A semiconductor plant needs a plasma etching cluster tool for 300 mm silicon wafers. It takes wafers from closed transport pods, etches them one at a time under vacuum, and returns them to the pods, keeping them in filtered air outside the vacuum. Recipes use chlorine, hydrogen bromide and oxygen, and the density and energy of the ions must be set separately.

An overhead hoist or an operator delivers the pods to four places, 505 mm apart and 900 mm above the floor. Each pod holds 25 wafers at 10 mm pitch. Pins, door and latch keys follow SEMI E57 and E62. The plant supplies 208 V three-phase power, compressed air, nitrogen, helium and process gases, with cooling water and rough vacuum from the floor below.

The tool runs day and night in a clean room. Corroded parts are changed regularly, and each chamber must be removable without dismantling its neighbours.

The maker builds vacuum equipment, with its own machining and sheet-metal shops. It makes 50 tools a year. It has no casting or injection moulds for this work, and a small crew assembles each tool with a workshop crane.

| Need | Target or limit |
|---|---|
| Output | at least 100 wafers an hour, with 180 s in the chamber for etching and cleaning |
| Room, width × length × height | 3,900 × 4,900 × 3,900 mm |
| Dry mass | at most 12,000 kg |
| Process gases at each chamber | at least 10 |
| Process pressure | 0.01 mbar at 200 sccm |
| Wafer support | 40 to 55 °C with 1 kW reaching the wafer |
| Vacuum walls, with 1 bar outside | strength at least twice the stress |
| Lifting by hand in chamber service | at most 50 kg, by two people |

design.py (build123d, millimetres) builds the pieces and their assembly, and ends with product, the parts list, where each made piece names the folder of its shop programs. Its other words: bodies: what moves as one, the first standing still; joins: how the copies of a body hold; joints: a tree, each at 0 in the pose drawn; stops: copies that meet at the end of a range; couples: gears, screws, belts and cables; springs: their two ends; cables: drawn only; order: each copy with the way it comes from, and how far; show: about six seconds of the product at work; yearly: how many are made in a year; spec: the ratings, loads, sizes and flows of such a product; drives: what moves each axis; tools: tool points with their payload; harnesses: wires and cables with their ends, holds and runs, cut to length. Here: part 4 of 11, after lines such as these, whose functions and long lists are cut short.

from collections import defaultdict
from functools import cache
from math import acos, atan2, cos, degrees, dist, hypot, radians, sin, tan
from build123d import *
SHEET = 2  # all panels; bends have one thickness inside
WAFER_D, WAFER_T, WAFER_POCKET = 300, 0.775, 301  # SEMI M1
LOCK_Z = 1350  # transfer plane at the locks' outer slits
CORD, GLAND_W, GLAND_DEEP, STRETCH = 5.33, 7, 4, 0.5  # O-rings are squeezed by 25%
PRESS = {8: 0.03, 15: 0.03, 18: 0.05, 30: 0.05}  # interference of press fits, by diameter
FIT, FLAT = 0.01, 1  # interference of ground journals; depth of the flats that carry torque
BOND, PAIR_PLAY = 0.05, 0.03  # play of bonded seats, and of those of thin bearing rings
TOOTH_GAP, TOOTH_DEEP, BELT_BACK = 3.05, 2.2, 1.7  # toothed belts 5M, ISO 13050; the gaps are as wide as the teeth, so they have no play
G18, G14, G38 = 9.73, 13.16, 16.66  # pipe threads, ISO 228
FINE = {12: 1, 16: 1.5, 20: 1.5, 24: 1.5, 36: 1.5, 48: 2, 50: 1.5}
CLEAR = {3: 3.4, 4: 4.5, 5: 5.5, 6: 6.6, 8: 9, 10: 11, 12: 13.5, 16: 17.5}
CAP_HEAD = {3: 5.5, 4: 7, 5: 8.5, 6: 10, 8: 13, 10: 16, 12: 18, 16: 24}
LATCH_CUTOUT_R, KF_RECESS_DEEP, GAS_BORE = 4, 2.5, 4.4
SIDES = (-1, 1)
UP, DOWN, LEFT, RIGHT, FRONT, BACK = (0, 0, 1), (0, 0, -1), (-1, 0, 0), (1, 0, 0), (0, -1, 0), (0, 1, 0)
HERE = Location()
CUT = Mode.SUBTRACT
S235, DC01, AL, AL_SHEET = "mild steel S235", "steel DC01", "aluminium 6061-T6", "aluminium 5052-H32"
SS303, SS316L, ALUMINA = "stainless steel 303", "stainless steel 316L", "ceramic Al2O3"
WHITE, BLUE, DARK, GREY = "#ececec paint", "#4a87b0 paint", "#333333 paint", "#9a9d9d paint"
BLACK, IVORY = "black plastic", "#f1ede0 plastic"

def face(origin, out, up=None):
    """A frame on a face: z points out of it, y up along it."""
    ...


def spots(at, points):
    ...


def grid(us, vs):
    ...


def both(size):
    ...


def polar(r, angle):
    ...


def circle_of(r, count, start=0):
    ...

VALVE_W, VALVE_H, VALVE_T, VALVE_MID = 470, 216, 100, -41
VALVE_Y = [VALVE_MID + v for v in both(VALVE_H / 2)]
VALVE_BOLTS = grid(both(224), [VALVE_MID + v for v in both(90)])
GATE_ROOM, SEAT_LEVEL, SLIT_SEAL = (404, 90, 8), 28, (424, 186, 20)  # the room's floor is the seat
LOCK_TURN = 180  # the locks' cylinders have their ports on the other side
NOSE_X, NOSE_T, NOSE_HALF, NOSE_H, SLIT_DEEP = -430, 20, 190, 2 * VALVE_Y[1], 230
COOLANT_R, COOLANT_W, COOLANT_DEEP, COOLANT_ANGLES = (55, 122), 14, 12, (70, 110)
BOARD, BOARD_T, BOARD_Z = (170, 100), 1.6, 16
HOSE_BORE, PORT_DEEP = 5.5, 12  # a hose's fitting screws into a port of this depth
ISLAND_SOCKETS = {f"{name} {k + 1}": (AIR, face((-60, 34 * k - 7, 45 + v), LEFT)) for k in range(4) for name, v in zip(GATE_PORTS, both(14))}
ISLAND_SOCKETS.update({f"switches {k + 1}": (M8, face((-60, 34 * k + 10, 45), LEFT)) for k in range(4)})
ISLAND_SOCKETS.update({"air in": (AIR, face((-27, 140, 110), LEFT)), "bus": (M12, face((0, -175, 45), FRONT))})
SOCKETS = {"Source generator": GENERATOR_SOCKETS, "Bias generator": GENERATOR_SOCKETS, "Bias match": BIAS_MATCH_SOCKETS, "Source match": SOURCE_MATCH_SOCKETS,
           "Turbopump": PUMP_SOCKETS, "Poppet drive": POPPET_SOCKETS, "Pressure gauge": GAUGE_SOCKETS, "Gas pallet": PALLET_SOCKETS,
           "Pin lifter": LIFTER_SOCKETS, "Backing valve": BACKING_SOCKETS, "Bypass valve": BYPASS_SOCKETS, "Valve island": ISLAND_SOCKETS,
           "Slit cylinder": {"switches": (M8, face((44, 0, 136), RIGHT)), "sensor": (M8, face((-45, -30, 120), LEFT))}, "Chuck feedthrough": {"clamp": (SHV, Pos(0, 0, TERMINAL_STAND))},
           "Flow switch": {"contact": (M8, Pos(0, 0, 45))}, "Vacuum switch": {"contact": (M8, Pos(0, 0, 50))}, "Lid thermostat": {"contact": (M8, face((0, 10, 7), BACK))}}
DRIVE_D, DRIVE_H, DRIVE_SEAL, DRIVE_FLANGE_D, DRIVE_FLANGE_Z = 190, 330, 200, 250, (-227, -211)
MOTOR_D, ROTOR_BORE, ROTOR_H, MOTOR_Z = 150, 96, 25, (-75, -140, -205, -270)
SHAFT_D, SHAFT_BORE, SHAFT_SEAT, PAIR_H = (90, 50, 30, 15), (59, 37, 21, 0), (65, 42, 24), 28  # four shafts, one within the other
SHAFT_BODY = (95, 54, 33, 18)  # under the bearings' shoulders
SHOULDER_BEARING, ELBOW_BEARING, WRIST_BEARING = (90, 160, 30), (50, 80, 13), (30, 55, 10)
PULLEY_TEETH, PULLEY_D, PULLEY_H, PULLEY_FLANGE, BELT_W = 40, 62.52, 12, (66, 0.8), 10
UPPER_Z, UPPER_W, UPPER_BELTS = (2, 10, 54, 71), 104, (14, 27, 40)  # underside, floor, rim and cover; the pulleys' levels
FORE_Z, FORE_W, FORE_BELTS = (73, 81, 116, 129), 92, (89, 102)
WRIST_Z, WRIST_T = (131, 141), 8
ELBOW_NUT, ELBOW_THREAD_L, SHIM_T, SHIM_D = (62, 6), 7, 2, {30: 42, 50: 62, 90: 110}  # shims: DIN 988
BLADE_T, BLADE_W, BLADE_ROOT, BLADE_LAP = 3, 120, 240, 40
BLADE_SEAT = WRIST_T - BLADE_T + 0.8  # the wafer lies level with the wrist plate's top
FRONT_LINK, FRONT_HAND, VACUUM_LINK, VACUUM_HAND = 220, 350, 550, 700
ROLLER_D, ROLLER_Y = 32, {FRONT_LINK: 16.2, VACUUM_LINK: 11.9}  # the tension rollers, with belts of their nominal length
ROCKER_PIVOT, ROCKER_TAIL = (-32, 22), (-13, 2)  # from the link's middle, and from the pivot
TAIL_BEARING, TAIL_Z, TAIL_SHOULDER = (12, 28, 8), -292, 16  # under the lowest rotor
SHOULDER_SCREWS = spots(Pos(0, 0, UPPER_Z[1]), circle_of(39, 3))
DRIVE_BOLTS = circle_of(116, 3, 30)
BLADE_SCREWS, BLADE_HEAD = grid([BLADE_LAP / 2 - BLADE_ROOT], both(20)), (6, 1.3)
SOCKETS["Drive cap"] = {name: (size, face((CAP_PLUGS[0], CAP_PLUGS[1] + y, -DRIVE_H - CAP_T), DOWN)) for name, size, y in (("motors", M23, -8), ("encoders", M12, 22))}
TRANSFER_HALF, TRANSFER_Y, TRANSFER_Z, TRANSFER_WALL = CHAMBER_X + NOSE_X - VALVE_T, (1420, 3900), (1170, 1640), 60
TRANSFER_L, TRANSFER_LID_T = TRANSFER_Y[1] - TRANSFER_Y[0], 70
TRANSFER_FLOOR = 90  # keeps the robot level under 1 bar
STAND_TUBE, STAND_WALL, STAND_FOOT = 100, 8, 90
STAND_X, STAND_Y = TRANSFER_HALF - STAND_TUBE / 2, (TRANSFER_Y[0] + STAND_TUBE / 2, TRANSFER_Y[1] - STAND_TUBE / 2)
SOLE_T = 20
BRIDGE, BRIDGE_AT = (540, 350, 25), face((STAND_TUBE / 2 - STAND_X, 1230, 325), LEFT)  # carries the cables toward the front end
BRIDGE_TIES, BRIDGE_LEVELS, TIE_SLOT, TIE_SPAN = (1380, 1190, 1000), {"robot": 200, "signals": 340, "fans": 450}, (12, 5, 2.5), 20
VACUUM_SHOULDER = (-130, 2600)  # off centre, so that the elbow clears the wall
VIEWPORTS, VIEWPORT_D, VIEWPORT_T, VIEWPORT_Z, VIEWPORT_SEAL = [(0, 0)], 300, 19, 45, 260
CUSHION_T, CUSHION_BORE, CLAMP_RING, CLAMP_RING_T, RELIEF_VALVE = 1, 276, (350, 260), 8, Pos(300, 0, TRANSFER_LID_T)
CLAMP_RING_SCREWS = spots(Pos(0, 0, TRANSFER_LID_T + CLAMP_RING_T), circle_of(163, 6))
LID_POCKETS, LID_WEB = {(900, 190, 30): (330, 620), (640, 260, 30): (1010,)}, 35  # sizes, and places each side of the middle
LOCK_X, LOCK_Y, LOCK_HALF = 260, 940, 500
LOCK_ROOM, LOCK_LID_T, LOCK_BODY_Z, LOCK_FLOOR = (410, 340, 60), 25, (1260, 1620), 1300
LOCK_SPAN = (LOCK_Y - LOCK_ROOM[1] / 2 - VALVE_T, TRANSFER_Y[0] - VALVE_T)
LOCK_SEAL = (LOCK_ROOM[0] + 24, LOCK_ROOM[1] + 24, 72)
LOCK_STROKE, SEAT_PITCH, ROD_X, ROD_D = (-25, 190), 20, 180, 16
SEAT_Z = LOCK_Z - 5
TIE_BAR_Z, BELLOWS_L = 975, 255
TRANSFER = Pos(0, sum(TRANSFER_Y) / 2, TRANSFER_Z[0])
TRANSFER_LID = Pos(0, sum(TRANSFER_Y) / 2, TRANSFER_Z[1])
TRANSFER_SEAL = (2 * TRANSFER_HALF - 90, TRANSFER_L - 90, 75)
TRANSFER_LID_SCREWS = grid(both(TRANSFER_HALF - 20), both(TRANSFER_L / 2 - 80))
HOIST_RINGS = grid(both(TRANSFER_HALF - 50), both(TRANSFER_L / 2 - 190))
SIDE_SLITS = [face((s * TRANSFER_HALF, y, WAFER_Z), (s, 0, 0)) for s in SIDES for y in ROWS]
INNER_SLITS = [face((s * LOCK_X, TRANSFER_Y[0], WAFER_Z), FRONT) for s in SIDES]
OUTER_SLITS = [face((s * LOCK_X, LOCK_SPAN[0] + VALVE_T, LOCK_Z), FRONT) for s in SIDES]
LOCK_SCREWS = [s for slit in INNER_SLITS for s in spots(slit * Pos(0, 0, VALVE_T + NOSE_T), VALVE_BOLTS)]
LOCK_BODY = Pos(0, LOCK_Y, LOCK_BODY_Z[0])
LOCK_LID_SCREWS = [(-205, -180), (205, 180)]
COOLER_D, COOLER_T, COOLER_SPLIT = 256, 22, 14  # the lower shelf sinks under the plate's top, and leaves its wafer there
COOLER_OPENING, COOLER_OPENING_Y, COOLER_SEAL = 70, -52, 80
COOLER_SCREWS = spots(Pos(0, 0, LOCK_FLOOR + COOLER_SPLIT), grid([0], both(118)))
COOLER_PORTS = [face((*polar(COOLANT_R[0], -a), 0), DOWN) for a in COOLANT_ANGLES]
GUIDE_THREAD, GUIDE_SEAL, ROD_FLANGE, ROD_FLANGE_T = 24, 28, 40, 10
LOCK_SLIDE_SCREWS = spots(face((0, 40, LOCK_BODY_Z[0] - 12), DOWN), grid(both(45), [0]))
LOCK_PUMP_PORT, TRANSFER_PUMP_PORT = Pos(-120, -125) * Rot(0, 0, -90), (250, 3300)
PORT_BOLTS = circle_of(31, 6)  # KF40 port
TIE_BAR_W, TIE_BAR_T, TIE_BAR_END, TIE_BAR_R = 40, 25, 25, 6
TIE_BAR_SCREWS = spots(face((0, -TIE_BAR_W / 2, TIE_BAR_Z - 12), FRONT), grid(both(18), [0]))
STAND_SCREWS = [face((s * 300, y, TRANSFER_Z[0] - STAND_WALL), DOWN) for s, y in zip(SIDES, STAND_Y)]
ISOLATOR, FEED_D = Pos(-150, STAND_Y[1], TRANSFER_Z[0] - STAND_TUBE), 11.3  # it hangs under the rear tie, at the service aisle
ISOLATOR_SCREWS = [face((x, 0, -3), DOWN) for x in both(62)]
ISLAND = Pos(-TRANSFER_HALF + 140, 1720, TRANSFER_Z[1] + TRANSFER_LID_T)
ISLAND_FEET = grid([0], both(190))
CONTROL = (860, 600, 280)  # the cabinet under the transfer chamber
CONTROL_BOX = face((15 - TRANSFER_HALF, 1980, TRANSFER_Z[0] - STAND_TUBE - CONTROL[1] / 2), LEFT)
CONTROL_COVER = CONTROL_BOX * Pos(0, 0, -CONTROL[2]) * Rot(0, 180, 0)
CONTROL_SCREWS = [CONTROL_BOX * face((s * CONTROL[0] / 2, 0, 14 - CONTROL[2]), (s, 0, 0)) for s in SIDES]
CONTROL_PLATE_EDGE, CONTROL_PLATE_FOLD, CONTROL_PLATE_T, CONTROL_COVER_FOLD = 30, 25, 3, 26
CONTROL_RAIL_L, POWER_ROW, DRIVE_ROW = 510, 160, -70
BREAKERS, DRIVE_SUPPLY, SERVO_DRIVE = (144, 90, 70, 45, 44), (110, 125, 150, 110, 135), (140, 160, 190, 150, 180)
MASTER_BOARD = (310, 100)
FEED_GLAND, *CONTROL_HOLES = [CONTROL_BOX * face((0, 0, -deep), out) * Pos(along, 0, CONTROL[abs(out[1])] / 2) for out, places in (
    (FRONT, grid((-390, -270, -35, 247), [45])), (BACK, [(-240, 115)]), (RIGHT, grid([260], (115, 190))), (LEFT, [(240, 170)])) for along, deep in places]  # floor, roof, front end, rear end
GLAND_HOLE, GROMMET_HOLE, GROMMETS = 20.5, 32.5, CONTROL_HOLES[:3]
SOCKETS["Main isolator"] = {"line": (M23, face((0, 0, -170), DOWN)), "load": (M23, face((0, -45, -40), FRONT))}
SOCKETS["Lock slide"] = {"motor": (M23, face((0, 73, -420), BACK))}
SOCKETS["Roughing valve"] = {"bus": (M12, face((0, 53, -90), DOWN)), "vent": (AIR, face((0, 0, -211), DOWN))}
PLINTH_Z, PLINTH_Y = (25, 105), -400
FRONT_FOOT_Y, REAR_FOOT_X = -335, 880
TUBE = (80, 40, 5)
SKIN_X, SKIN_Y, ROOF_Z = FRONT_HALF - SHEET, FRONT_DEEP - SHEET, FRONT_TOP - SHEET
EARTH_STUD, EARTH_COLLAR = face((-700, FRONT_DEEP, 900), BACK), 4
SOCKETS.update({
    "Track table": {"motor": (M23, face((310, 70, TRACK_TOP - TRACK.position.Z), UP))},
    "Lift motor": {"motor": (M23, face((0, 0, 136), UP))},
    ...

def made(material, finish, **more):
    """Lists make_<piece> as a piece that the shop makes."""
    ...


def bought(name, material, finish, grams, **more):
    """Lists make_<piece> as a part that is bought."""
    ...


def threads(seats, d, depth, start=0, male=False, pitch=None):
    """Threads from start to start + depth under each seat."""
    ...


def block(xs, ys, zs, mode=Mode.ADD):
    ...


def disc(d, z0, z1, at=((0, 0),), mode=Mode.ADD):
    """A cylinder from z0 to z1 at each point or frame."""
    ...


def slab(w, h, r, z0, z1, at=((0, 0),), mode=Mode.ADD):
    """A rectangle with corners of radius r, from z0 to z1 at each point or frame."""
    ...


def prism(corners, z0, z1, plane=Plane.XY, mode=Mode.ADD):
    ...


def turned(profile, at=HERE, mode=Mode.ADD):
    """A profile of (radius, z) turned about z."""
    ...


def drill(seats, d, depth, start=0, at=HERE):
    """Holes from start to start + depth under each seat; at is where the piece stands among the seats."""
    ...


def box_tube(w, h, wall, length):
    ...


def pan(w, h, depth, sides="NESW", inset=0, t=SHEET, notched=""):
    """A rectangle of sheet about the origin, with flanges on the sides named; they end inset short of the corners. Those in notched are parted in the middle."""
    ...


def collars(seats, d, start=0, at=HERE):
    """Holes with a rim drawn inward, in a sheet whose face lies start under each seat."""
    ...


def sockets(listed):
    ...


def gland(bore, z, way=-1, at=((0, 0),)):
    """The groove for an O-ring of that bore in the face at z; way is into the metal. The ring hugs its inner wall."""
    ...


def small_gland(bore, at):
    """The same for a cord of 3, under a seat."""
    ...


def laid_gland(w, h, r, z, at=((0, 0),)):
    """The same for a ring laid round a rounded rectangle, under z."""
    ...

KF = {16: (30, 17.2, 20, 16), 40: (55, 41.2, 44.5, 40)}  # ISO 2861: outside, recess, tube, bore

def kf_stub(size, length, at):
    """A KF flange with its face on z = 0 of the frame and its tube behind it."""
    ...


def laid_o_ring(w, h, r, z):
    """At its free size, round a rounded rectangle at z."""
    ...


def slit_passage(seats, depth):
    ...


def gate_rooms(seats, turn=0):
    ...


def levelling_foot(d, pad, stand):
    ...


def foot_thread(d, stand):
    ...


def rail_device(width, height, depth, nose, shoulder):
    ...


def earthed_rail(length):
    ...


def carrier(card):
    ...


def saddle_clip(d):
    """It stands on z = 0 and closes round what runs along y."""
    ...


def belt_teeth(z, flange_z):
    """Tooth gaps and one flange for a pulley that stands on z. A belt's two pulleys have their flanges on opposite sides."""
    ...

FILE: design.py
def shaft(k, foot, foot_d, foot_h, shoulder, top, hub, tail=False):
    """The k-th tube from the outside: a hub or pulley at its foot, its own bearing on the shoulder, a flat for the hub on its top, and the next tube's bearings in it."""
    body, journal = SHAFT_BODY[k] / 2, (SHAFT_D[k] + FIT) / 2
    with BuildPart() as p:
        turned([(0, foot), (foot_d / 2, foot), (foot_d / 2, foot + foot_h), (body, foot + foot_h), (body, shoulder), (journal, shoulder), (journal, top - 1), (journal - 0.3, top), (0, top)])
        if tail:
            r, end = (TAIL_BEARING[0] + FIT) / 2, TAIL_Z - TAIL_BEARING[2] - 1
            turned([(0, end), (r - 0.3, end), (r, end + 1), (r, TAIL_Z), (TAIL_SHOULDER / 2, TAIL_Z), (TAIL_SHOULDER / 2, foot), (0, foot)])
        if foot_d == PULLEY_D:
            belt_teeth(foot, foot + PULLEY_H - PULLEY_FLANGE[1])
        if SHAFT_BORE[k]:
            disc(SHAFT_BORE[k], foot, top, mode=CUT)
            disc(SHAFT_SEAT[k] + PAIR_PLAY, top - PAIR_H, top, mode=CUT)
        if hub:
            block((SHAFT_D[k] / 2 - FLAT, body), both(body), (top - hub, top), CUT)
        else:
            drill(SHOULDER_SCREWS, 5, 12, UPPER_Z[1] - UPPER_Z[0])
    return p.part


def hub_bore(d, z0, z1, play=None):
    """For a journal of that size, with its flat; a shrink fit, unless it has play for retaining compound."""
    with BuildSketch(Plane.XY.offset(z0)) as bore:
        Circle((d + FIT + (play or -PRESS[d])) / 2)
        split(bisect_by=Plane.YZ.offset(d / 2 - FLAT), keep=Keep.BOTTOM)
    extrude(bore.sketch, z1 - z0, dir=UP, mode=CUT)


SHAFT_TOP = [UPPER_Z[0]] + [z + PULLEY_H for z in UPPER_BELTS]
ELBOW_TOP = [FORE_Z[1] + ELBOW_THREAD_L] + [z + PULLEY_H for z in FORE_BELTS]
WRIST_TOP = [z + WRIST_T for z in WRIST_Z]


def drive_shaft(k):
    shoulder = SHAFT_TOP[k - 1] - PAIR_H if k else -SHOULDER_BEARING[2]
    return shaft(k, MOTOR_Z[k] - ROTOR_H / 2, ROTOR_BORE - BOND, ROTOR_H, shoulder, SHAFT_TOP[k], PULLEY_H if k else 0, tail=not SHAFT_BORE[k])


@made(SS303, "stainless")
def make_shoulder_shaft():
    return drive_shaft(0)


@made(SS303, "stainless")
def make_lower_blade_shaft():
    return drive_shaft(1)


@made(SS303, "stainless")
def make_upper_blade_shaft():
    return drive_shaft(2)


@made(SS303, "stainless")
def make_elbow_shaft():
    return drive_shaft(3)


TAIL_NOTCH = 64


@made(AL, "aluminium")
def make_tail_plate():
    """It lies in the stators' bore, and its bearing keeps the elbow motor's rotor centred. The leads pass its notches."""
    heights = (TAIL_Z - TAIL_BEARING[2], TAIL_Z)
    with BuildPart() as p:
        disc(MOTOR_D, *heights)
        disc(TAIL_NOTCH, *heights, circle_of(MOTOR_D / 2, 4), CUT)
        disc(TAIL_BEARING[1] + BOND, *heights, mode=CUT)
    return p.part


@made(SS303, "stainless", threads=threads([Pos(0, 0, ELBOW_TOP[0])], SHAFT_D[1], ELBOW_THREAD_L, male=True, pitch=FINE[SHAFT_D[1]]))
def make_elbow_spindle():
    return shaft(1, UPPER_BELTS[2], PULLEY_D, PULLEY_H, UPPER_Z[3] - ELBOW_BEARING[2], ELBOW_TOP[0], ELBOW_TOP[0] - FORE_Z[0])


@bought("thin self-locking ring nut M50 x 1.5, 62 x 6, silver plated, for a pin spanner", "stainless steel", "stainless", 48, threads=threads([Pos(0, 0, ELBOW_NUT[1])], SHAFT_D[1], ELBOW_NUT[1], pitch=FINE[SHAFT_D[1]]))
def make_elbow_nut():
    """It draws forearm, shim and the bearing's inner ring onto the spindle's shoulder."""
    d, t = ELBOW_NUT
    with BuildPart() as p:
        disc(d, 0, t)
        disc(SHAFT_D[1], 0, t, mode=CUT)
        disc(3, t / 2, t, circle_of((d + SHAFT_D[1]) / 4, 4), CUT)
    return p.part


@cache
def shim_ring(bore):
    with BuildPart() as p:
        disc(SHIM_D[bore], 0, SHIM_T)
        disc(bore + 0.1, 0, SHIM_T, mode=CUT)
    return p.part


@made(SS303, "stainless")
def make_outer_idler():
    return shaft(2, UPPER_BELTS[1], PULLEY_D, PULLEY_H, ELBOW_TOP[0] - PAIR_H, ELBOW_TOP[1], PULLEY_H)


@made(SS303, "stainless")
def make_inner_idler():
    return shaft(3, UPPER_BELTS[0], PULLEY_D, PULLEY_H, ELBOW_TOP[1] - PAIR_H, ELBOW_TOP[2], PULLEY_H)


@made(SS303, "stainless")
def make_outer_wrist_spindle():
    return shaft(2, FORE_BELTS[1], PULLEY_D, PULLEY_H, FORE_Z[3] - WRIST_BEARING[2], WRIST_TOP[0], WRIST_T)


@made(SS303, "stainless")
def make_inner_wrist_spindle():
    return shaft(3, FORE_BELTS[0], PULLEY_D, PULLEY_H, WRIST_TOP[0] - PAIR_H, WRIST_TOP[1], WRIST_T)


def pulley(k):
    with BuildPart() as p:
        disc(PULLEY_D, 0, PULLEY_H)
        belt_teeth(0, 0)
        hub_bore(SHAFT_D[k], 0, PULLEY_H, BOND)  # the flat drives, and retaining compound keeps it on
    return p.part


@made(SS303, "stainless")
def make_pulley_50():
    return pulley(1)


@made(SS303, "stainless")
def make_pulley_30():
    return pulley(2)


@made(SS303, "stainless")
def make_pulley_15():
    return pulley(3)


COVER_SCREW_BACK = 60  # from the next joint, so that a key passes the link or wrist above
COVER_GRIP, COVER_RELIEF, COVER_BOSS_L = 8, 3, 100


def cover_relief(link, levels):
    """The long lower wrist sags, and swings over the vacuum forearm: that cover stands lower behind its bearing's boss."""
    return COVER_RELIEF if (link, levels) == (VACUUM_LINK, FORE_Z) else 0


def link_screws(link, width, levels):
    """With them out, the cover lifts off with its bearing, spindles and all that they carry, and the belts lie open."""
    return spots(Pos(0, 0, levels[2] + COVER_GRIP - cover_relief(link, levels)), [(6 - width / 2, 0), *grid([link - COVER_SCREW_BACK], both(width / 2 - 6))])


def tensioner_at(link):
    return Pos(link / 2, 0) * Pos(*ROCKER_PIVOT)


def rocker_tails(belts, y):
    return [face((ROCKER_TAIL[0], y, z + PULLEY_H / 2), BACK) for z in belts]


def tension_screws(link, width, belts):
    """Each draws one rocker's tail toward the link's wall, and is set from outside."""
    return [tensioner_at(link) * seat for seat in rocker_tails(belts, width / 2 - 6 - ROCKER_PIVOT[1])]


def arm_link(link, width, levels):
    """A tray in which the belts run."""
    with BuildPart() as p:
        slab(link + width, width, width / 2, levels[0], levels[2], [(link / 2, 0)])
        slab(link + width - 24, width - 24, width / 2 - 12, levels[1], levels[2], [(link / 2, 0)], CUT)
        drill(link_screws(link, width, levels), 4, 20)
        disc(8, *levels[:2], [tensioner_at(link)], CUT)
        screws = tension_screws(link, width, UPPER_BELTS if levels == UPPER_Z else FORE_BELTS)
        drill(screws, CLEAR[4], 6)
        drill(screws, 8, 6, -6)
        if levels == UPPER_Z:
            disc(SHAFT_BORE[0], *levels[:2], mode=CUT)
            drill(SHOULDER_SCREWS, CLEAR[5], 10)
            drill(SHOULDER_SCREWS, 16, 50, -50)
        else:
            hub_bore(SHAFT_D[1], *levels[:2], BOND)
    return p.part


def link_cover(link, width, levels, bearing):
    relief, t = cover_relief(link, levels), levels[3] - levels[2]
    with BuildPart() as p:
        slab(link + width, width, width / 2, *levels[2:], [(link / 2, 0)])
        if relief:
            block((-width / 2, link - COVER_BOSS_L), both(width / 2), (levels[3] - relief, levels[3]), CUT)
        disc(bearing[1] + BOND, levels[3] - bearing[2], levels[3], [(link, 0)], CUT)
        disc(bearing[1] - 6, *levels[2:], [(link, 0)], CUT)
        drill(link_screws(link, width, levels), CLEAR[4], 12)
        drill(link_screws(link, width, levels), 8, t, -t)
    return p.part


def belt(link):
    """It runs round both pulleys, and the tension roller presses one strand in."""
    roller, far = Vector(link / 2, ROLLER_Y[link]), Vector(link, 0)
    lean = degrees(atan2(roller.Y, roller.X) + acos((PULLEY_D / 2 + BELT_BACK + ROLLER_D / 2) / roller.length))
    near_side, far_side = Vector(polar(1, lean)), Vector(polar(1, 180 - lean))
    with BuildPart() as p:
        with BuildSketch(Plane.XY.offset((PULLEY_H - BELT_W) / 2)):  # its back, without the teeth
            for out, mode in ((BELT_BACK, Mode.ADD), (0, CUT)):
                r, back = PULLEY_D / 2 + out, ROLLER_D / 2 + BELT_BACK - out
                with BuildLine():
                    arcs = [ThreePointArc((0, -r), (-r, 0), near_side * r), ThreePointArc(roller - near_side * back, roller - (0, back), roller - far_side * back),
                            ThreePointArc(far + far_side * r, (link + r, 0), (link, -r))]
                    for a, b in zip(arcs, arcs[1:] + arcs[:1]):
                        Line(a @ 1, b @ 0)
                make_face(mode=mode)
        extrude(amount=BELT_W)
    return p.part


def tensioner(link, floor, belts):
    """A rocker for each belt, on one post: a twin roller at its long end, and a self-locking swivel nut in its tail."""
    top, roller = belts[-1] + PULLEY_H + 1, (-ROCKER_PIVOT[0], ROLLER_Y[link] - ROCKER_PIVOT[1])
    with BuildPart() as p:
        disc(8, floor - 8, floor)
        disc(12, floor, top)
        for z in belts:
            disc(ROLLER_D, z + 0.5, z + PULLEY_H - 0.5, [roller])
            prism([(x, y + v) for ends, v in (((ROCKER_TAIL, (0, 0), roller), -3.5), ((roller, (0, 0), ROCKER_TAIL), 3.5)) for x, y in ends], z + 4, z + PULLEY_H - 4)
            slab(8, 8, 1, z + 2, z + PULLEY_H - 2, [ROCKER_TAIL])
        drill(rocker_tails(belts, ROCKER_TAIL[1] + 4), 4, 8)
        prism(circle_of(2.9, 6), top - 5, top, mode=CUT)
    return p.part


def bought_tensioner(floor, belts, grease):
    name = f"rocker belt tensioner on a stud M8, {len(belts)} rollers 32 x 11, each with a swivel nut M4, {grease} grease"
    return bought(name, "stainless steel", "stainless", 25 + 60 * len(belts), threads=threads([Pos(0, 0, floor)], 8, 8, male=True) + threads(rocker_tails(belts, ROCKER_TAIL[1] + 4), 4, 8))


@bought_tensioner(UPPER_Z[1], UPPER_BELTS, "clean-room")
def make_front_upper_arm_tensioner():
    return tensioner(FRONT_LINK, UPPER_Z[1], UPPER_BELTS)


@bought_tensioner(FORE_Z[1], FORE_BELTS, "clean-room")
def make_front_forearm_tensioner():
    return tensioner(FRONT_LINK, FORE_Z[1], FORE_BELTS)

@bought_tensioner(UPPER_Z[1], UPPER_BELTS, "vacuum")
def make_vacuum_upper_arm_tensioner():
    return tensioner(VACUUM_LINK, UPPER_Z[1], UPPER_BELTS)


@bought_tensioner(FORE_Z[1], FORE_BELTS, "vacuum")
def make_vacuum_forearm_tensioner():
    return tensioner(VACUUM_LINK, FORE_Z[1], FORE_BELTS)


def wrist_plate(hand, k):
    tip = hand - BLADE_ROOT + BLADE_LAP
    with BuildPart() as p:
        prism([(-40, -40, 39), (tip, -40, 6), (tip, 40, 6), (-40, 40, 39)], 0, WRIST_T)
        block((tip - BLADE_LAP, tip), both(40), (BLADE_SEAT, WRIST_T), CUT)
        hub_bore(SHAFT_D[k], 0, WRIST_T)
        disc(3, 0, WRIST_T, [(hand + x, y) for x, y in BLADE_SCREWS], CUT)
    return p.part


@made(AL, "aluminium")
def make_front_upper_arm():
    return arm_link(FRONT_LINK, UPPER_W, UPPER_Z)


@made(AL, "aluminium")
def make_front_upper_arm_cover():
    return link_cover(FRONT_LINK, UPPER_W, UPPER_Z, ELBOW_BEARING)


@made(AL, "aluminium")
def make_front_forearm():
    return arm_link(FRONT_LINK, FORE_W, FORE_Z)


@made(AL, "aluminium")
def make_front_forearm_cover():
    return link_cover(FRONT_LINK, FORE_W, FORE_Z, WRIST_BEARING)


@made(AL, "aluminium")
def make_front_lower_wrist():
    return wrist_plate(FRONT_HAND, 2)


@made(AL, "aluminium")
def make_front_upper_wrist():
    return wrist_plate(FRONT_HAND, 3)


@bought("toothed belt 5M, 10 wide, 650 long, polyurethane with steel cords", "rubber", "black rubber", 27, flexible=True)
def make_front_belt():
    return belt(FRONT_LINK)


@made(AL, "aluminium")
def make_vacuum_upper_arm():
    return arm_link(VACUUM_LINK, UPPER_W, UPPER_Z)


@made(AL, "aluminium")
def make_vacuum_upper_arm_cover():
    return link_cover(VACUUM_LINK, UPPER_W, UPPER_Z, ELBOW_BEARING)


@made(AL, "aluminium")
def make_vacuum_forearm():
    return arm_link(VACUUM_LINK, FORE_W, FORE_Z)


@made(AL, "aluminium")
def make_vacuum_forearm_cover():
    return link_cover(VACUUM_LINK, FORE_W, FORE_Z, WRIST_BEARING)


@made(AL, "aluminium")
def make_vacuum_lower_wrist():
    return wrist_plate(VACUUM_HAND, 2)


@made(AL, "aluminium")
def make_vacuum_upper_wrist():
    return wrist_plate(VACUUM_HAND, 3)


@bought("toothed belt 5M, 10 wide, 1305 long, polyurethane with stainless cords, degassed for vacuum", "rubber", "black rubber", 54, flexible=True)
def make_vacuum_belt():
    return belt(VACUUM_LINK)


BLADE_TIP, BLADE_TIP_R, BLADE_TAPER_X, BLADE_NECK_W = 152, 4, (-190, -160), 80
FORK_GAP, FORK_ROOT, FORK_R = 60, -40, 28


@made(ALUMINA, IVORY)
def make_blade():
    """A fork about the wafer's centre, with lips in front and a shoulder behind."""
    half = [(FORK_ROOT, FORK_GAP / 2, FORK_R), (BLADE_TIP, FORK_GAP / 2, BLADE_TIP_R), (BLADE_TIP, BLADE_W / 2, BLADE_TIP_R),
            (BLADE_TAPER_X[1], BLADE_W / 2), (BLADE_TAPER_X[0], BLADE_NECK_W / 2), (-BLADE_ROOT, BLADE_NECK_W / 2)]
    with BuildPart() as p:
        prism([(x, -y, *r) for x, y, *r in half[::-1]] + half, 0, BLADE_T)
        disc(WAFER_POCKET, WRIST_T - BLADE_SEAT, BLADE_T, mode=CUT)  # wafer pocket 301
        disc(CLEAR[3], 0, BLADE_T, BLADE_SCREWS, CUT)
        disc(BLADE_HEAD[0] + 1, BLADE_T - BLADE_HEAD[1], BLADE_T, BLADE_SCREWS, CUT)
    return p.part


@bought("ultra-low head socket screw M3 x 7, A2", "stainless steel", "stainless", 0.6, threads=threads([HERE], 3, 7, male=True))
def make_blade_screw():
    with BuildPart() as p:
        disc(3, -7, 0)
        disc(BLADE_HEAD[0], 0, BLADE_HEAD[1])
        prism(circle_of(0.87, 6), -0.5, BLADE_HEAD[1], mode=CUT)
    return p.part


# ---- Mainframe

@bought("levelling foot M24 x 110, base 110, with lock nut, 3000 kg", "steel", "#606060 paint", 1300, threads=foot_thread(24, STAND_FOOT))
def make_stand_foot():
    return levelling_foot(24, 110, STAND_FOOT)


def stand_tube(length):
    with BuildPart() as p:
        box_tube(STAND_TUBE, STAND_TUBE, STAND_WALL, length)
    return p.part


@made(S235, GREY)
def make_stand_beam():
    return stand_tube(TRANSFER_L)


@made(S235, GREY)
def make_stand_tie():
    length = 2 * STAND_X - STAND_TUBE
    with BuildPart() as p:
        add(stand_tube(length))
        seats = [face((0, STAND_TUBE / 2, length / 2 + s.position.X), BACK) for s in STAND_SCREWS]
        drill(seats, CLEAR[12], STAND_WALL)
        drill(seats, 22, STAND_TUBE, STAND_WALL)
        drill([face((0, -STAND_TUBE / 2, length / 2 + (ISOLATOR * s).position.X), FRONT) for s in ISOLATOR_SCREWS], 5, STAND_WALL)
    return p.part


@made(S235, GREY)
def make_stand_leg():
    return stand_tube(TRANSFER_Z[0] - STAND_TUBE - STAND_FOOT - SOLE_T)


@made(S235, GREY)
def make_stand_sole():
    with BuildPart() as p:  # it ties a pair of legs together
        slab(2 * TRANSFER_HALF, STAND_TUBE, 0, 0, SOLE_T)
        disc(24, 0, SOLE_T, grid(both(STAND_X), [0]), CUT)
    return p.part


@made(DC01, GREY)
def make_cable_bridge():
    _, y, z = BRIDGE_AT.position
    with BuildPart() as p:
        pan(*BRIDGE, "NS")
        slab(*TIE_SLOT, -SHEET, 0, [(y - tie, level - z + v) for tie, level in grid(BRIDGE_TIES, BRIDGE_LEVELS.values()) for v in both(TIE_SPAN / 2)], CUT)
    return p.part


@made(DC01, GREY)
def make_control_box():
    with BuildPart() as p:
        pan(*CONTROL)
        slab(14, 170, 5, -SHEET, 0, [(s * u, 195) for s, u in grid(SIDES, (280, 330, 380))], CUT)
        drill([FEED_GLAND], GLAND_HOLE, SHEET, at=CONTROL_BOX)
        drill(GROMMETS, GROMMET_HOLE, SHEET, at=CONTROL_BOX)
        collars(CONTROL_HOLES[len(GROMMETS):], 30, at=CONTROL_BOX)
        drill(CONTROL_SCREWS, CLEAR[5], SHEET, at=CONTROL_BOX)
    return p.part


def cable_gland(cable):
    with BuildPart() as p:
        turned([(0, -10), (9.5, -10), (10.7, -3), (10.7, -SHEET), (10, -SHEET), (10, 0), (11, 0), (11, 26, 4), (0, 26)])
        for heights in ((0, 5), (10, 20)):
            prism(circle_of(14, 6), *heights)
        turned([(0, -10), (8.5, -10), (8.5, 8), (cable / 2, 12), (cable / 2, 26), (0, 26)], mode=CUT)
    return p.part


@bought("snap-in cable gland M20 for cables of 7 to 13", "PA6 V0", "light grey plastic", 14)
def make_feed_gland():
    return cable_gland(FEED_D)


@bought("weld-on hinged steel clamp with rubber lining, for cable of 11", "steel", "zinc steel", 18)
def make_feed_clip():
    return saddle_clip(FEED_D)


@bought("enclosed switch-disconnector 3-pole 32 A with earth terminal, two cable glands and a red rotary handle for three padlocks", "PC V0", "light grey plastic", 650)
def make_main_isolator():
    """It cuts mainframe and front end off, ahead of the control box. It hangs from z = 0; the handle looks to +y."""
    dial = [face((0, 45, -85), BACK)]
    with BuildPart() as p:
        slab(144, 60, 4, -3, 0)
        slab(100, 90, 6, -170, 0)
        disc(66, 0, 8, dial)
        slab(14, 66, 4, 8, 26, dial)
        disc(8, -7, 7, spots(face((0, 62, -85), RIGHT), grid([0], (-20, 0, 20))), CUT)
        drill(ISOLATOR_SCREWS, CLEAR[5], 3)
        sockets(SOCKETS["Main isolator"])
    return p.part


@bought("snap-in cable gland M20 for cables of 5 to 9", "PA6 V0", "light grey plastic", 14)
def make_fan_gland():
    return cable_gland(6.3)


@bought("weld-on earth stud M6 with bare collar, serrated washer and nut", "steel", "zinc steel", 9)
def make_earth_stud():
    with BuildPart() as p:
        disc(16, 0, EARTH_COLLAR)
        disc(6, 0, 16)
        prism(circle_of(5.8, 6), EARTH_COLLAR + 1.2, EARTH_COLLAR + 6.4)
    return p.part


@bought("grommet for a 32.5 hole in 2 mm sheet, bore 28", "rubber EPDM", "black rubber", 6)
def make_grommet():
    hole = GROMMET_HOLE / 2
    with BuildPart() as p:
        turned([(14, -SHEET - 2, 1.5), (18, -SHEET - 2), (18, -SHEET), (hole, -SHEET), (hole, 0), (18, 0), (18, 2), (14, 2, 1.5)])
    return p.part


@made(DC01, GREY)
def make_control_plate():
    with BuildPart() as p:
        pan(CONTROL[0] - 2 * CONTROL_PLATE_EDGE, CONTROL[1] - 2 * CONTROL_PLATE_EDGE, CONTROL_PLATE_FOLD, "EW", t=CONTROL_PLATE_T)
    return p.part


@made(DC01, GREY)
def make_control_cover():
    with BuildPart() as p:
        pan(CONTROL[0] - 2 * SHEET, CONTROL[1] - 3 * SHEET, CONTROL_COVER_FOLD)
        collars(CONTROL_SCREWS, 5, SHEET, CONTROL_COVER)
    return p.part


@bought("top-hat rail 35 x 7.5 x 510, bare steel, with a five-way earth clamp", "steel", "steel", 240)
def make_control_rail():
    return earthed_rail(CONTROL_RAIL_L)


@bought("rail isolator 3-pole 20 A with bus-fed circuit breakers, 3-pole 10 A and 2-pole 6 A", "PA6-GF30 V0", "light grey plastic", 950)
def make_breaker_block():
    return rail_device(*BREAKERS)


@bought("rail power supply 208 V three phases to 48 V 30 A 1440 W", "aluminium", "aluminium", 2400)
def make_drive_supply():
    return rail_device(*DRIVE_SUPPLY)


@bought("rail servo drive for twelve axes, 48 V, 10 A an axis, with brake outputs, fan and CAN", "aluminium", "black paint", 3600)
def make_servo_drive():
    return rail_device(*SERVO_DRIVE)


@bought("clip-on rail carrier with two catches, for a card of 310 x 100", "PA6 V0", "green plastic", 210)
def make_master_carrier():
    return carrier(MASTER_BOARD)


@made("FR4", "green plastic")
def make_master_board():
    """The tool's controller: the stop loop that feeds the drives' contactor, the links to the modules, and the CAN bus."""
    with BuildPart() as p:
        slab(*MASTER_BOARD, 0, 0, BOARD_T)
    return p.part


TRANSFER_R, TRANSFER_ROOM_R, VALVE_R = 20, 60, 8
LIFTING_HOLE_Y, LIFTING_HOLE_Z = TRANSFER_L / 2 - 67, (138, 255, 372)


@made(AL, "aluminium")
def make_transfer_chamber():
    height, own = TRANSFER_Z[1] - TRANSFER_Z[0], TRANSFER.inverse()
    shoulder, port = (own * Pos(*place, TRANSFER_Z[0]) for place in (VACUUM_SHOULDER, TRANSFER_PUMP_PORT))
    slits = [own * s for s in SIDE_SLITS + INNER_SLITS]
    housings = [slit * Pos(0, VALVE_MID) for slit in slits]
    with BuildPart() as p:
        slab(2 * TRANSFER_HALF, TRANSFER_L, TRANSFER_R, 0, height)
        slab(2 * (TRANSFER_HALF - TRANSFER_WALL), TRANSFER_L - 2 * TRANSFER_WALL, TRANSFER_ROOM_R, TRANSFER_FLOOR, height, mode=CUT)
        laid_gland(*TRANSFER_SEAL, height)
        slab(VALVE_W, VALVE_H, VALVE_R, 0, VALVE_T, housings)
        gate_rooms(slits[:len(SIDE_SLITS)])
        gate_rooms(slits[len(SIDE_SLITS):], LOCK_TURN)
        laid_gland(*SLIT_SEAL, VALVE_T, housings)
        drill([s for slit in slits for s in spots(slit, VALVE_BOLTS)], 8, 26, -VALVE_T)
        disc(DRIVE_D + 1, 0, TRANSFER_FLOOR, [shoulder], CUT)
        gland(DRIVE_SEAL, 0, 1, [shoulder.position])
        disc(8, 0, 20, spots(shoulder, DRIVE_BOLTS), CUT)
        disc(KF[40][3], 0, TRANSFER_FLOOR, [port], CUT)
        disc(KF[40][1], 0, KF_RECESS_DEEP, [port], CUT)
        disc(5, 0, 12, spots(port, PORT_BOLTS), CUT)
        drill(STAND_SCREWS, 12, 28, STAND_WALL, TRANSFER)
        disc(12, height - 26, height, TRANSFER_LID_SCREWS, CUT)
        drill([face((s * TRANSFER_HALF, e * LIFTING_HOLE_Y, z), (s, 0, 0)) for s, e in grid(SIDES, SIDES) for z in LIFTING_HOLE_Z], 16, 32)  # for the lifting brackets
    return p.part


VIEWPORT_LEDGE = 30


@made(AL, "aluminium")
def make_transfer_lid():
    with BuildPart() as p:
        slab(2 * TRANSFER_HALF, TRANSFER_L, TRANSFER_R, 0, TRANSFER_LID_T)
        for pocket, places in LID_POCKETS.items():
            slab(*pocket, LID_WEB, TRANSFER_LID_T, [(0, s * y) for s, y in grid(SIDES, places)], CUT)
        disc(VIEWPORT_D - 2 * VIEWPORT_LEDGE, 0, TRANSFER_LID_T, VIEWPORTS, CUT)
        disc(VIEWPORT_D + 1, VIEWPORT_Z - CUSHION_T, TRANSFER_LID_T, VIEWPORTS, CUT)
        drill(CLAMP_RING_SCREWS, 6, 17, CLAMP_RING_T)
        drill([RELIEF_VALVE], 12, TRANSFER_LID_T)
        drill([RELIEF_VALVE], G38, 18)
        gland(VIEWPORT_SEAL, VIEWPORT_Z, at=VIEWPORTS)
        disc(CLEAR[12], 0, TRANSFER_LID_T, TRANSFER_LID_SCREWS, CUT)
        disc(24, TRANSFER_LID_T - 46, TRANSFER_LID_T, HOIST_RINGS, CUT)
        drill(spots(ISLAND, ISLAND_FEET), 5, 12, at=TRANSFER_LID)
    return p.part


@bought("O-ring FKM 2130 x 5.33, laid round the lid", "rubber FKM", "black rubber", 280)
def make_transfer_seal():
    return laid_o_ring(*TRANSFER_SEAL, -GLAND_DEEP / 2)


@made("borosilicate glass 3.3", "clear")
def make_viewport():
    with BuildPart() as p:
        disc(VIEWPORT_D, 0, VIEWPORT_T)
    return p.part


@made("PTFE", "white plastic")
def make_viewport_cushion():
    """The glass lands on it, and never on metal."""
    with BuildPart() as p:
        disc(VIEWPORT_D, -CUSHION_T, 0)
        disc(CUSHION_BORE, -CUSHION_T, 0, mode=CUT)
    return p.part


@made("PC", "clear")
def make_viewport_shield():
    """It guards the glass from above, and cushions it under the ring."""
    with BuildPart() as p:
        disc(VIEWPORT_D, VIEWPORT_T, TRANSFER_LID_T - VIEWPORT_Z)
    return p.part


@made(AL, "aluminium")
def make_viewport_ring():
    with BuildPart() as p:
        disc(CLAMP_RING[0], 0, CLAMP_RING_T)
        disc(CLAMP_RING[1], 0, CLAMP_RING_T, mode=CUT)
        drill(CLAMP_RING_SCREWS, CLEAR[6], CLAMP_RING_T, at=Pos(0, 0, TRANSFER_LID_T))
    return p.part


@bought("vacuum-tight relief valve G3/8 with its O-ring, opens at 50 mbar over the room", "stainless steel", "stainless", 140, threads=threads([HERE], G38, 12, male=True))
def make_relief_valve():
    with BuildPart() as p:
        disc(G38, -12, 0)
        prism(circle_of(15.6, 6), 0, 10)
        disc(26, 10, 38)
        disc(11, -12, 8, mode=CUT)
    return p.part


@bought("lifting eye M24, 1800 kg", "steel", "#505050 paint", 870, threads=threads([HERE], 24, 36, male=True))
def make_hoist_ring():
    with BuildPart() as p:
        disc(24, -36, 0)
        disc(50, 0, 16)
        with Locations(face((0, 0, 47), RIGHT)):
            Torus(35, 10)
    return p.part


@bought("valve island, 16 five-port solenoid valves 24 V, with regulator, dump valve, switch inputs and fieldbus node", "aluminium and plastic", GREY, 6500)
def make_valve_island():
    with BuildPart() as p:
        slab(120, 410, 4, 0, 4)
        slab(120, 350, 4, 4, 80)
        slab(100, 14, 2, 80, 140, grid([0], range(-160, 100, 17)))
        disc(56, 80, 160, [(0, 140)])
        sockets(ISLAND_SOCKETS)
        disc(CLEAR[5], 0, 4, ISLAND_FEET, CUT)
    return p.part


@bought("soft-start angle valve KF40 for a flat port, with its seal, spring-closed nitrogen vent valve, Pirani gauge and atmosphere switch, 24 V, CAN", "aluminium", "aluminium", 1400)
def make_roughing_valve():
    """It hangs from z = 0; the foreline's flange looks to -y."""
    outlet = face((0, -65, -65), FRONT)
    with BuildPart() as p:
        turned([(20, 0), (38, 0), (38, -8), (24, -8), (24, -36), (26, -36), (26, -211), (0, -211), (0, -88), (20, -88)])
        kf_stub(40, 53, outlet)
        disc(40, -88, 0, mode=CUT)
        drill([outlet], 40, 65)
        block(both(15), (22, 70), (-90, -40))
        sockets(SOCKETS["Roughing valve"])
        disc(CLEAR[5], -8, 0, PORT_BOLTS, CUT)
    return p.part


# ---- Load locks

GUIDE_PLACES = [(x + r, 0) for x, r in grid(both(LOCK_X), both(ROD_X))]
LOCK_BODY_R, LOCK_EYE_Y = 10, (-235, 300)
LOCK_KEY_ROOM = (152, 140, 16)  # for the screws of the rear flange
LOCK_HOLLOW, LOCK_HOLLOW_DEEP, LOCK_HOLLOW_Y = (320, 140, 30), 190, 275  # saves weight


@made(AL, "aluminium", threads=threads([face((*place, 0), DOWN) for place in GUIDE_PLACES], GUIDE_THREAD, LOCK_FLOOR - LOCK_BODY_Z[0], pitch=FINE[GUIDE_THREAD]))
def make_lock_body():
    own, height, floor = LOCK_BODY.inverse(), LOCK_BODY_Z[1] - LOCK_BODY_Z[0], LOCK_FLOOR - LOCK_BODY_Z[0]
    inner = [slit * Pos(0, 0, VALVE_T) * Rot(0, 180, 0) for slit in INNER_SLITS]
    with BuildPart() as p:
        slab(2 * LOCK_HALF, LOCK_SPAN[1] - LOCK_SPAN[0], LOCK_BODY_R, 0, height, [(0, sum(LOCK_SPAN) / 2 - LOCK_Y)])
        slab(2 * LOCK_HALF, VALVE_T, LOCK_BODY_R, LOCK_Z + VALVE_Y[0] - LOCK_BODY_Z[0], 0, [(0, LOCK_SPAN[0] + VALVE_T / 2 - LOCK_Y)])
        gate_rooms([own * s for s in OUTER_SLITS], LOCK_TURN)
        slit_passage([own * s for s in inner], SLIT_DEEP)
        slab(*LOCK_KEY_ROOM, 0, height, grid((-2 * LOCK_X, 0, 2 * LOCK_X), [LOCK_SPAN[1] - LOCK_Y - NOSE_T - LOCK_KEY_ROOM[1] / 2]), CUT)
        drill(LOCK_SCREWS, CLEAR[8], NOSE_T, at=LOCK_BODY)
        for x in both(LOCK_X):
            lock, port = Pos(x, 0, -LOCK_BODY_Z[0]), Pos(x, 0) * LOCK_PUMP_PORT
            slab(*LOCK_ROOM, floor, height, [(x, 0)], CUT)
            slab(*LOCK_HOLLOW, 0, LOCK_HOLLOW_DEEP, [(x, LOCK_HOLLOW_Y)], CUT)
            laid_gland(*LOCK_SEAL, height, [(x, 0)])
            disc(8, height - 20, height, spots(Pos(x, 0), LOCK_LID_SCREWS), CUT)
            disc(COOLER_OPENING, 0, floor, [(x, COOLER_OPENING_Y)], CUT)
            disc(KF[40][3], 0, floor, [port], CUT)
            disc(KF[40][1], 0, KF_RECESS_DEEP, [port], CUT)
            disc(5, 0, 12, spots(port, PORT_BOLTS), CUT)
            drill([lock * s for s in COOLER_SCREWS], 6, 18, COOLER_SPLIT)
            gland(COOLER_SEAL, floor, at=[(x, COOLER_OPENING_Y)])
            drill([lock * s for s in LOCK_SLIDE_SCREWS], 6, 17, 12)
        disc(16, height - 32, height, grid(both(LOCK_X), LOCK_EYE_Y), CUT)  # for eye bolts
        disc(GUIDE_THREAD, 0, floor, GUIDE_PLACES, CUT)
        for place in GUIDE_PLACES:
            small_gland(GUIDE_SEAL, face((*place, 0), DOWN))
    return p.part


LOCK_LID = (LOCK_ROOM[0] + 60, LOCK_ROOM[1] + 60, 20)


@made(AL, "aluminium")
def make_lock_lid():
    with BuildPart() as p:
        slab(*LOCK_LID, 0, LOCK_LID_T)
        disc(CLEAR[8], 0, LOCK_LID_T, LOCK_LID_SCREWS, CUT)
    return p.part


@bought("O-ring FKM 465 x 5.33, laid round the lock", "rubber FKM", "black rubber", 60)
def make_lock_seal():
    return laid_o_ring(*LOCK_SEAL, -GLAND_DEEP / 2)


COOLER_GROOVE_W, COOLER_GROOVE_DEEP = 28, 4


@made(AL, "aluminium")
def make_cooling_plate():
    """Water runs round its groove, which the brazed underplate closes."""
    inlet, outlet = COOLANT_ANGLES
    with BuildPart() as p:
        disc(COOLER_D, COOLER_SPLIT, COOLER_T)
        with BuildSketch(Plane.XY.offset(COOLER_SPLIT)):
            SlotArc(CenterArc((0, 0), COOLANT_R[0], -inlet, 360 + inlet - outlet, mode=Mode.PRIVATE), COOLER_GROOVE_W)
        extrude(amount=COOLER_GROOVE_DEEP, mode=CUT)
        drill(COOLER_SCREWS, CAP_HEAD[6] + 1, COOLER_T, -COOLER_T, Pos(0, 0, LOCK_FLOOR))
    return p.part


@made(AL, "aluminium")
def make_cooling_underplate():
    """Its hose ports lie in the air inside the O-ring, so that no seal parts water from vacuum."""
    with BuildPart() as p:
        disc(COOLER_D, 0, COOLER_SPLIT)
        drill(COOLER_PORTS, HOSE_BORE, COOLER_SPLIT)
        drill(COOLER_PORTS, G18, PORT_DEEP)
        drill(COOLER_SCREWS, CLEAR[6], COOLER_SPLIT, at=Pos(0, 0, LOCK_FLOOR))
    return p.part


SEAT_FOOT, SEAT_SOCKET, SEAT_SCREW = 16, 20, Pos(0, 0, 16)
SEAT_W, SEAT_TIP_R, SEAT_PLAY, SEAT_HEEL, SEAT_SHELF_T, SEAT_RIM = 110, 135, 1.5, 23, 4, 3


@made(AL, "aluminium")
def make_wafer_seat():
    """Two shelves on one side of the wafer, about the rod's axis. The rod's end sets their height; a 2 mm gauge between heel and wall squares them while the screw is tightened."""
    tip, back, top, t = SEAT_TIP_R - ROD_X, WAFER_D / 2 + SEAT_PLAY - ROD_X, SEAT_PITCH + SEAT_RIM, SEAT_SHELF_T
    with BuildPart() as p:
        prism([(tip, 0), (tip, -t), (back, -t), (back, -SEAT_FOOT), (SEAT_HEEL, -SEAT_FOOT), (SEAT_HEEL, top), (back, top), (back, SEAT_PITCH), (tip, SEAT_PITCH), (tip, SEAT_PITCH - t), (back, SEAT_PITCH - t), (back, 0)], *both(SEAT_W / 2), Plane.XZ)
        disc(ROD_D, -SEAT_FOOT, SEAT_SOCKET - SEAT_FOOT, mode=CUT)
        disc(CLEAR[6], -SEAT_FOOT, top, mode=CUT)
        disc(CAP_HEAD[6] + 1, SEAT_SCREW.position.Z, top, mode=CUT)
    return p.part


GUIDE_FLANGE = LOCK_BODY_Z[0] - TIE_BAR_Z - BELLOWS_L - ROD_FLANGE_T
GUIDE_L, GUIDE_RELIEF, GUIDE_BORE = 36, 4, 17
BUSH_D, BUSH_L, BUSH_PLAY = 18, 15, 0.06
ROD_L, ROD_TAP, ROD_TOP_TAP, ROD_PLAY = SEAT_Z - SEAT_FOOT + SEAT_SOCKET - TIE_BAR_Z, (8, 20), (6, 18), 0.04
BELLOWS_D = (ROD_FLANGE, 22)
GUIDE_UNDERCUT, SPANNER_HOLE = 1.2, (5, 6, -8)
WELD_LIP, LIP_GROOVE = 0.5, 2


def weld_lip(z, way):
    """A groove behind the flange's face at z leaves a thin lip, which melts with the bellows' last diaphragm in a laser edge weld."""
    r, near, far = ROD_FLANGE / 2, z + way * WELD_LIP, z + way * (WELD_LIP + LIP_GROOVE)
    turned([(r - LIP_GROOVE, near), (r, near), (r, far), (r - LIP_GROOVE, far)], mode=CUT)


@made(SS316L, "stainless", threads=threads([Pos(0, 0, GUIDE_L)], GUIDE_THREAD, GUIDE_L - GUIDE_RELIEF, male=True, pitch=FINE[GUIDE_THREAD]))
def make_rod_guide():
    bore, r, flange = GUIDE_BORE / 2, GUIDE_THREAD / 2, ROD_FLANGE / 2
    root, (pin, deep, z) = r - GUIDE_UNDERCUT, SPANNER_HOLE
    with BuildPart() as p:
        turned([(bore, -GUIDE_FLANGE), (flange, -GUIDE_FLANGE), (flange, 0), (root, 0), (root, GUIDE_RELIEF), (r, GUIDE_RELIEF), (r, GUIDE_L - GUIDE_UNDERCUT), (root, GUIDE_L), (bore, GUIDE_L)])
        weld_lip(-GUIDE_FLANGE, 1)
        disc(BUSH_D, GUIDE_L - BUSH_L, GUIDE_L, mode=CUT)
        for s in SIDES:
            turned([(0, 0), (0, -deep - 0.3 * pin), (pin / 2, -deep), (pin / 2, 0)], face((0, s * flange, z), (0, s, 0)), CUT)  # for a pin spanner
    return p.part


@bought("dry plain bush 16 x 18 x 15 for vacuum, with four vent grooves", "PEEK", "#404040 plastic", 1.2)
def make_rod_bush():
    """The bellows is pumped through its grooves."""
    with BuildPart() as p:
        disc(BUSH_D + PRESS[BUSH_D], -BUSH_L, 0)
        disc(ROD_D + BUSH_PLAY, -BUSH_L, 0, mode=CUT)
        disc(4, -BUSH_L, 0, circle_of(ROD_D / 2 - 1.5, 4), CUT)
    return p.part


@made("stainless steel 17-4PH", "stainless")
def make_lift_rod():
    """Its shank is hardened and ground, and runs in the guide's bush."""
    r = (ROD_D - ROD_PLAY) / 2
    with BuildPart() as p:
        turned([(0, 0), (ROD_FLANGE / 2, 0), (ROD_FLANGE / 2, ROD_FLANGE_T), (r, ROD_FLANGE_T), (r, ROD_L - 2), (r - 0.6, ROD_L), (0, ROD_L)])
        drill([Pos(0, 0, ROD_L)], *ROD_TOP_TAP)
        weld_lip(ROD_FLANGE_T, -1)
        disc(ROD_TAP[0], 0, ROD_TAP[1], mode=CUT)
    return p.part


@made(SS316L, "stainless")
def make_lock_bellows():
    with BuildPart() as p:
        disc(BELLOWS_D[0], 0, BELLOWS_L)
        disc(BELLOWS_D[1], 0, BELLOWS_L, mode=CUT)
    return p.part


@made(AL, "aluminium")
def make_tie_bar():
    with BuildPart() as p:
        slab(2 * (ROD_X + TIE_BAR_END), TIE_BAR_W, TIE_BAR_R, -TIE_BAR_T, 0)
        disc(CLEAR[8], -TIE_BAR_T, 0, grid(both(ROD_X), [0]), CUT)
        drill(TIE_BAR_SCREWS, CLEAR[6], TIE_BAR_W, at=Pos(0, 0, TIE_BAR_Z))
    return p.part


LOCK_SLIDE = "ball screw slide actuator, stroke 215, with braked 100 W servo motor"


@bought(LOCK_SLIDE, "aluminium", "aluminium", 2900)
def make_lock_slide():
    with BuildPart() as p:
        block(both(56), (22, 72), (-12, 0))
        block(both(30), (34, 72), (-365, -12))
        block(both(20), (33, 73), (-470, -365))
        sockets(SOCKETS["Lock slide"])
        drill(LOCK_SLIDE_SCREWS, CLEAR[6], 12, at=Pos(0, 0, LOCK_BODY_Z[0]))
    return p.part


@bought(LOCK_SLIDE, "steel", "stainless", 400, threads=threads([Pos(0, 0, -LOCK_BODY_Z[0]) * s for s in TIE_BAR_SCREWS], 6, 12, 40))
def make_lock_slide_carriage():
    z = TIE_BAR_Z - LOCK_BODY_Z[0]
    with BuildPart() as p:
        block(both(30), (20, 33.95), (z - 50, z + 25))
        drill(TIE_BAR_SCREWS, 6, 12, 40, Pos(0, 0, LOCK_BODY_Z[0]))
    return p.part


# ---- Front end: frame

@bought("levelling foot M16 x 45, base 70, 1500 kg", "steel", "#404040 paint", 330, threads=foot_thread(16, PLINTH_Z[0]))
def make_plinth_foot():
    return levelling_foot(16, 70, PLINTH_Z[0])


ANCHOR_Y, ANCHOR_HOLE = (-272, -224, 520, 568), 12


@made(S235, DARK)
def make_plinth_side():
    with BuildPart() as p:
        box_tube(TUBE[1], TUBE[0], TUBE[2], SKIN_Y - PLINTH_Y)
        drill([face((0, -TUBE[0] / 2, FRONT_FOOT_Y - PLINTH_Y), FRONT)], 16, TUBE[2])
        drill([face((TUBE[1] / 2, 0, y - PLINTH_Y), RIGHT) for y in ANCHOR_Y], ANCHOR_HOLE, TUBE[1])  # for the anchor brackets
    return p.part


@made(S235, DARK)
def make_plinth_tie():
    half = SKIN_X - TUBE[1]
    with BuildPart() as p:
        box_tube(*TUBE, 2 * half)
        drill([face((TUBE[0] / 2, 0, half + x), RIGHT) for x in both(REAR_FOOT_X)], 16, TUBE[2])
    return p.part


CAM_KEEPER, CAM_KEEPER_X, SENSOR_PLUG_HOLE = (10, 90, 3), -15.3, 20  # the keeper's outer edge lies 0.3 before the cam
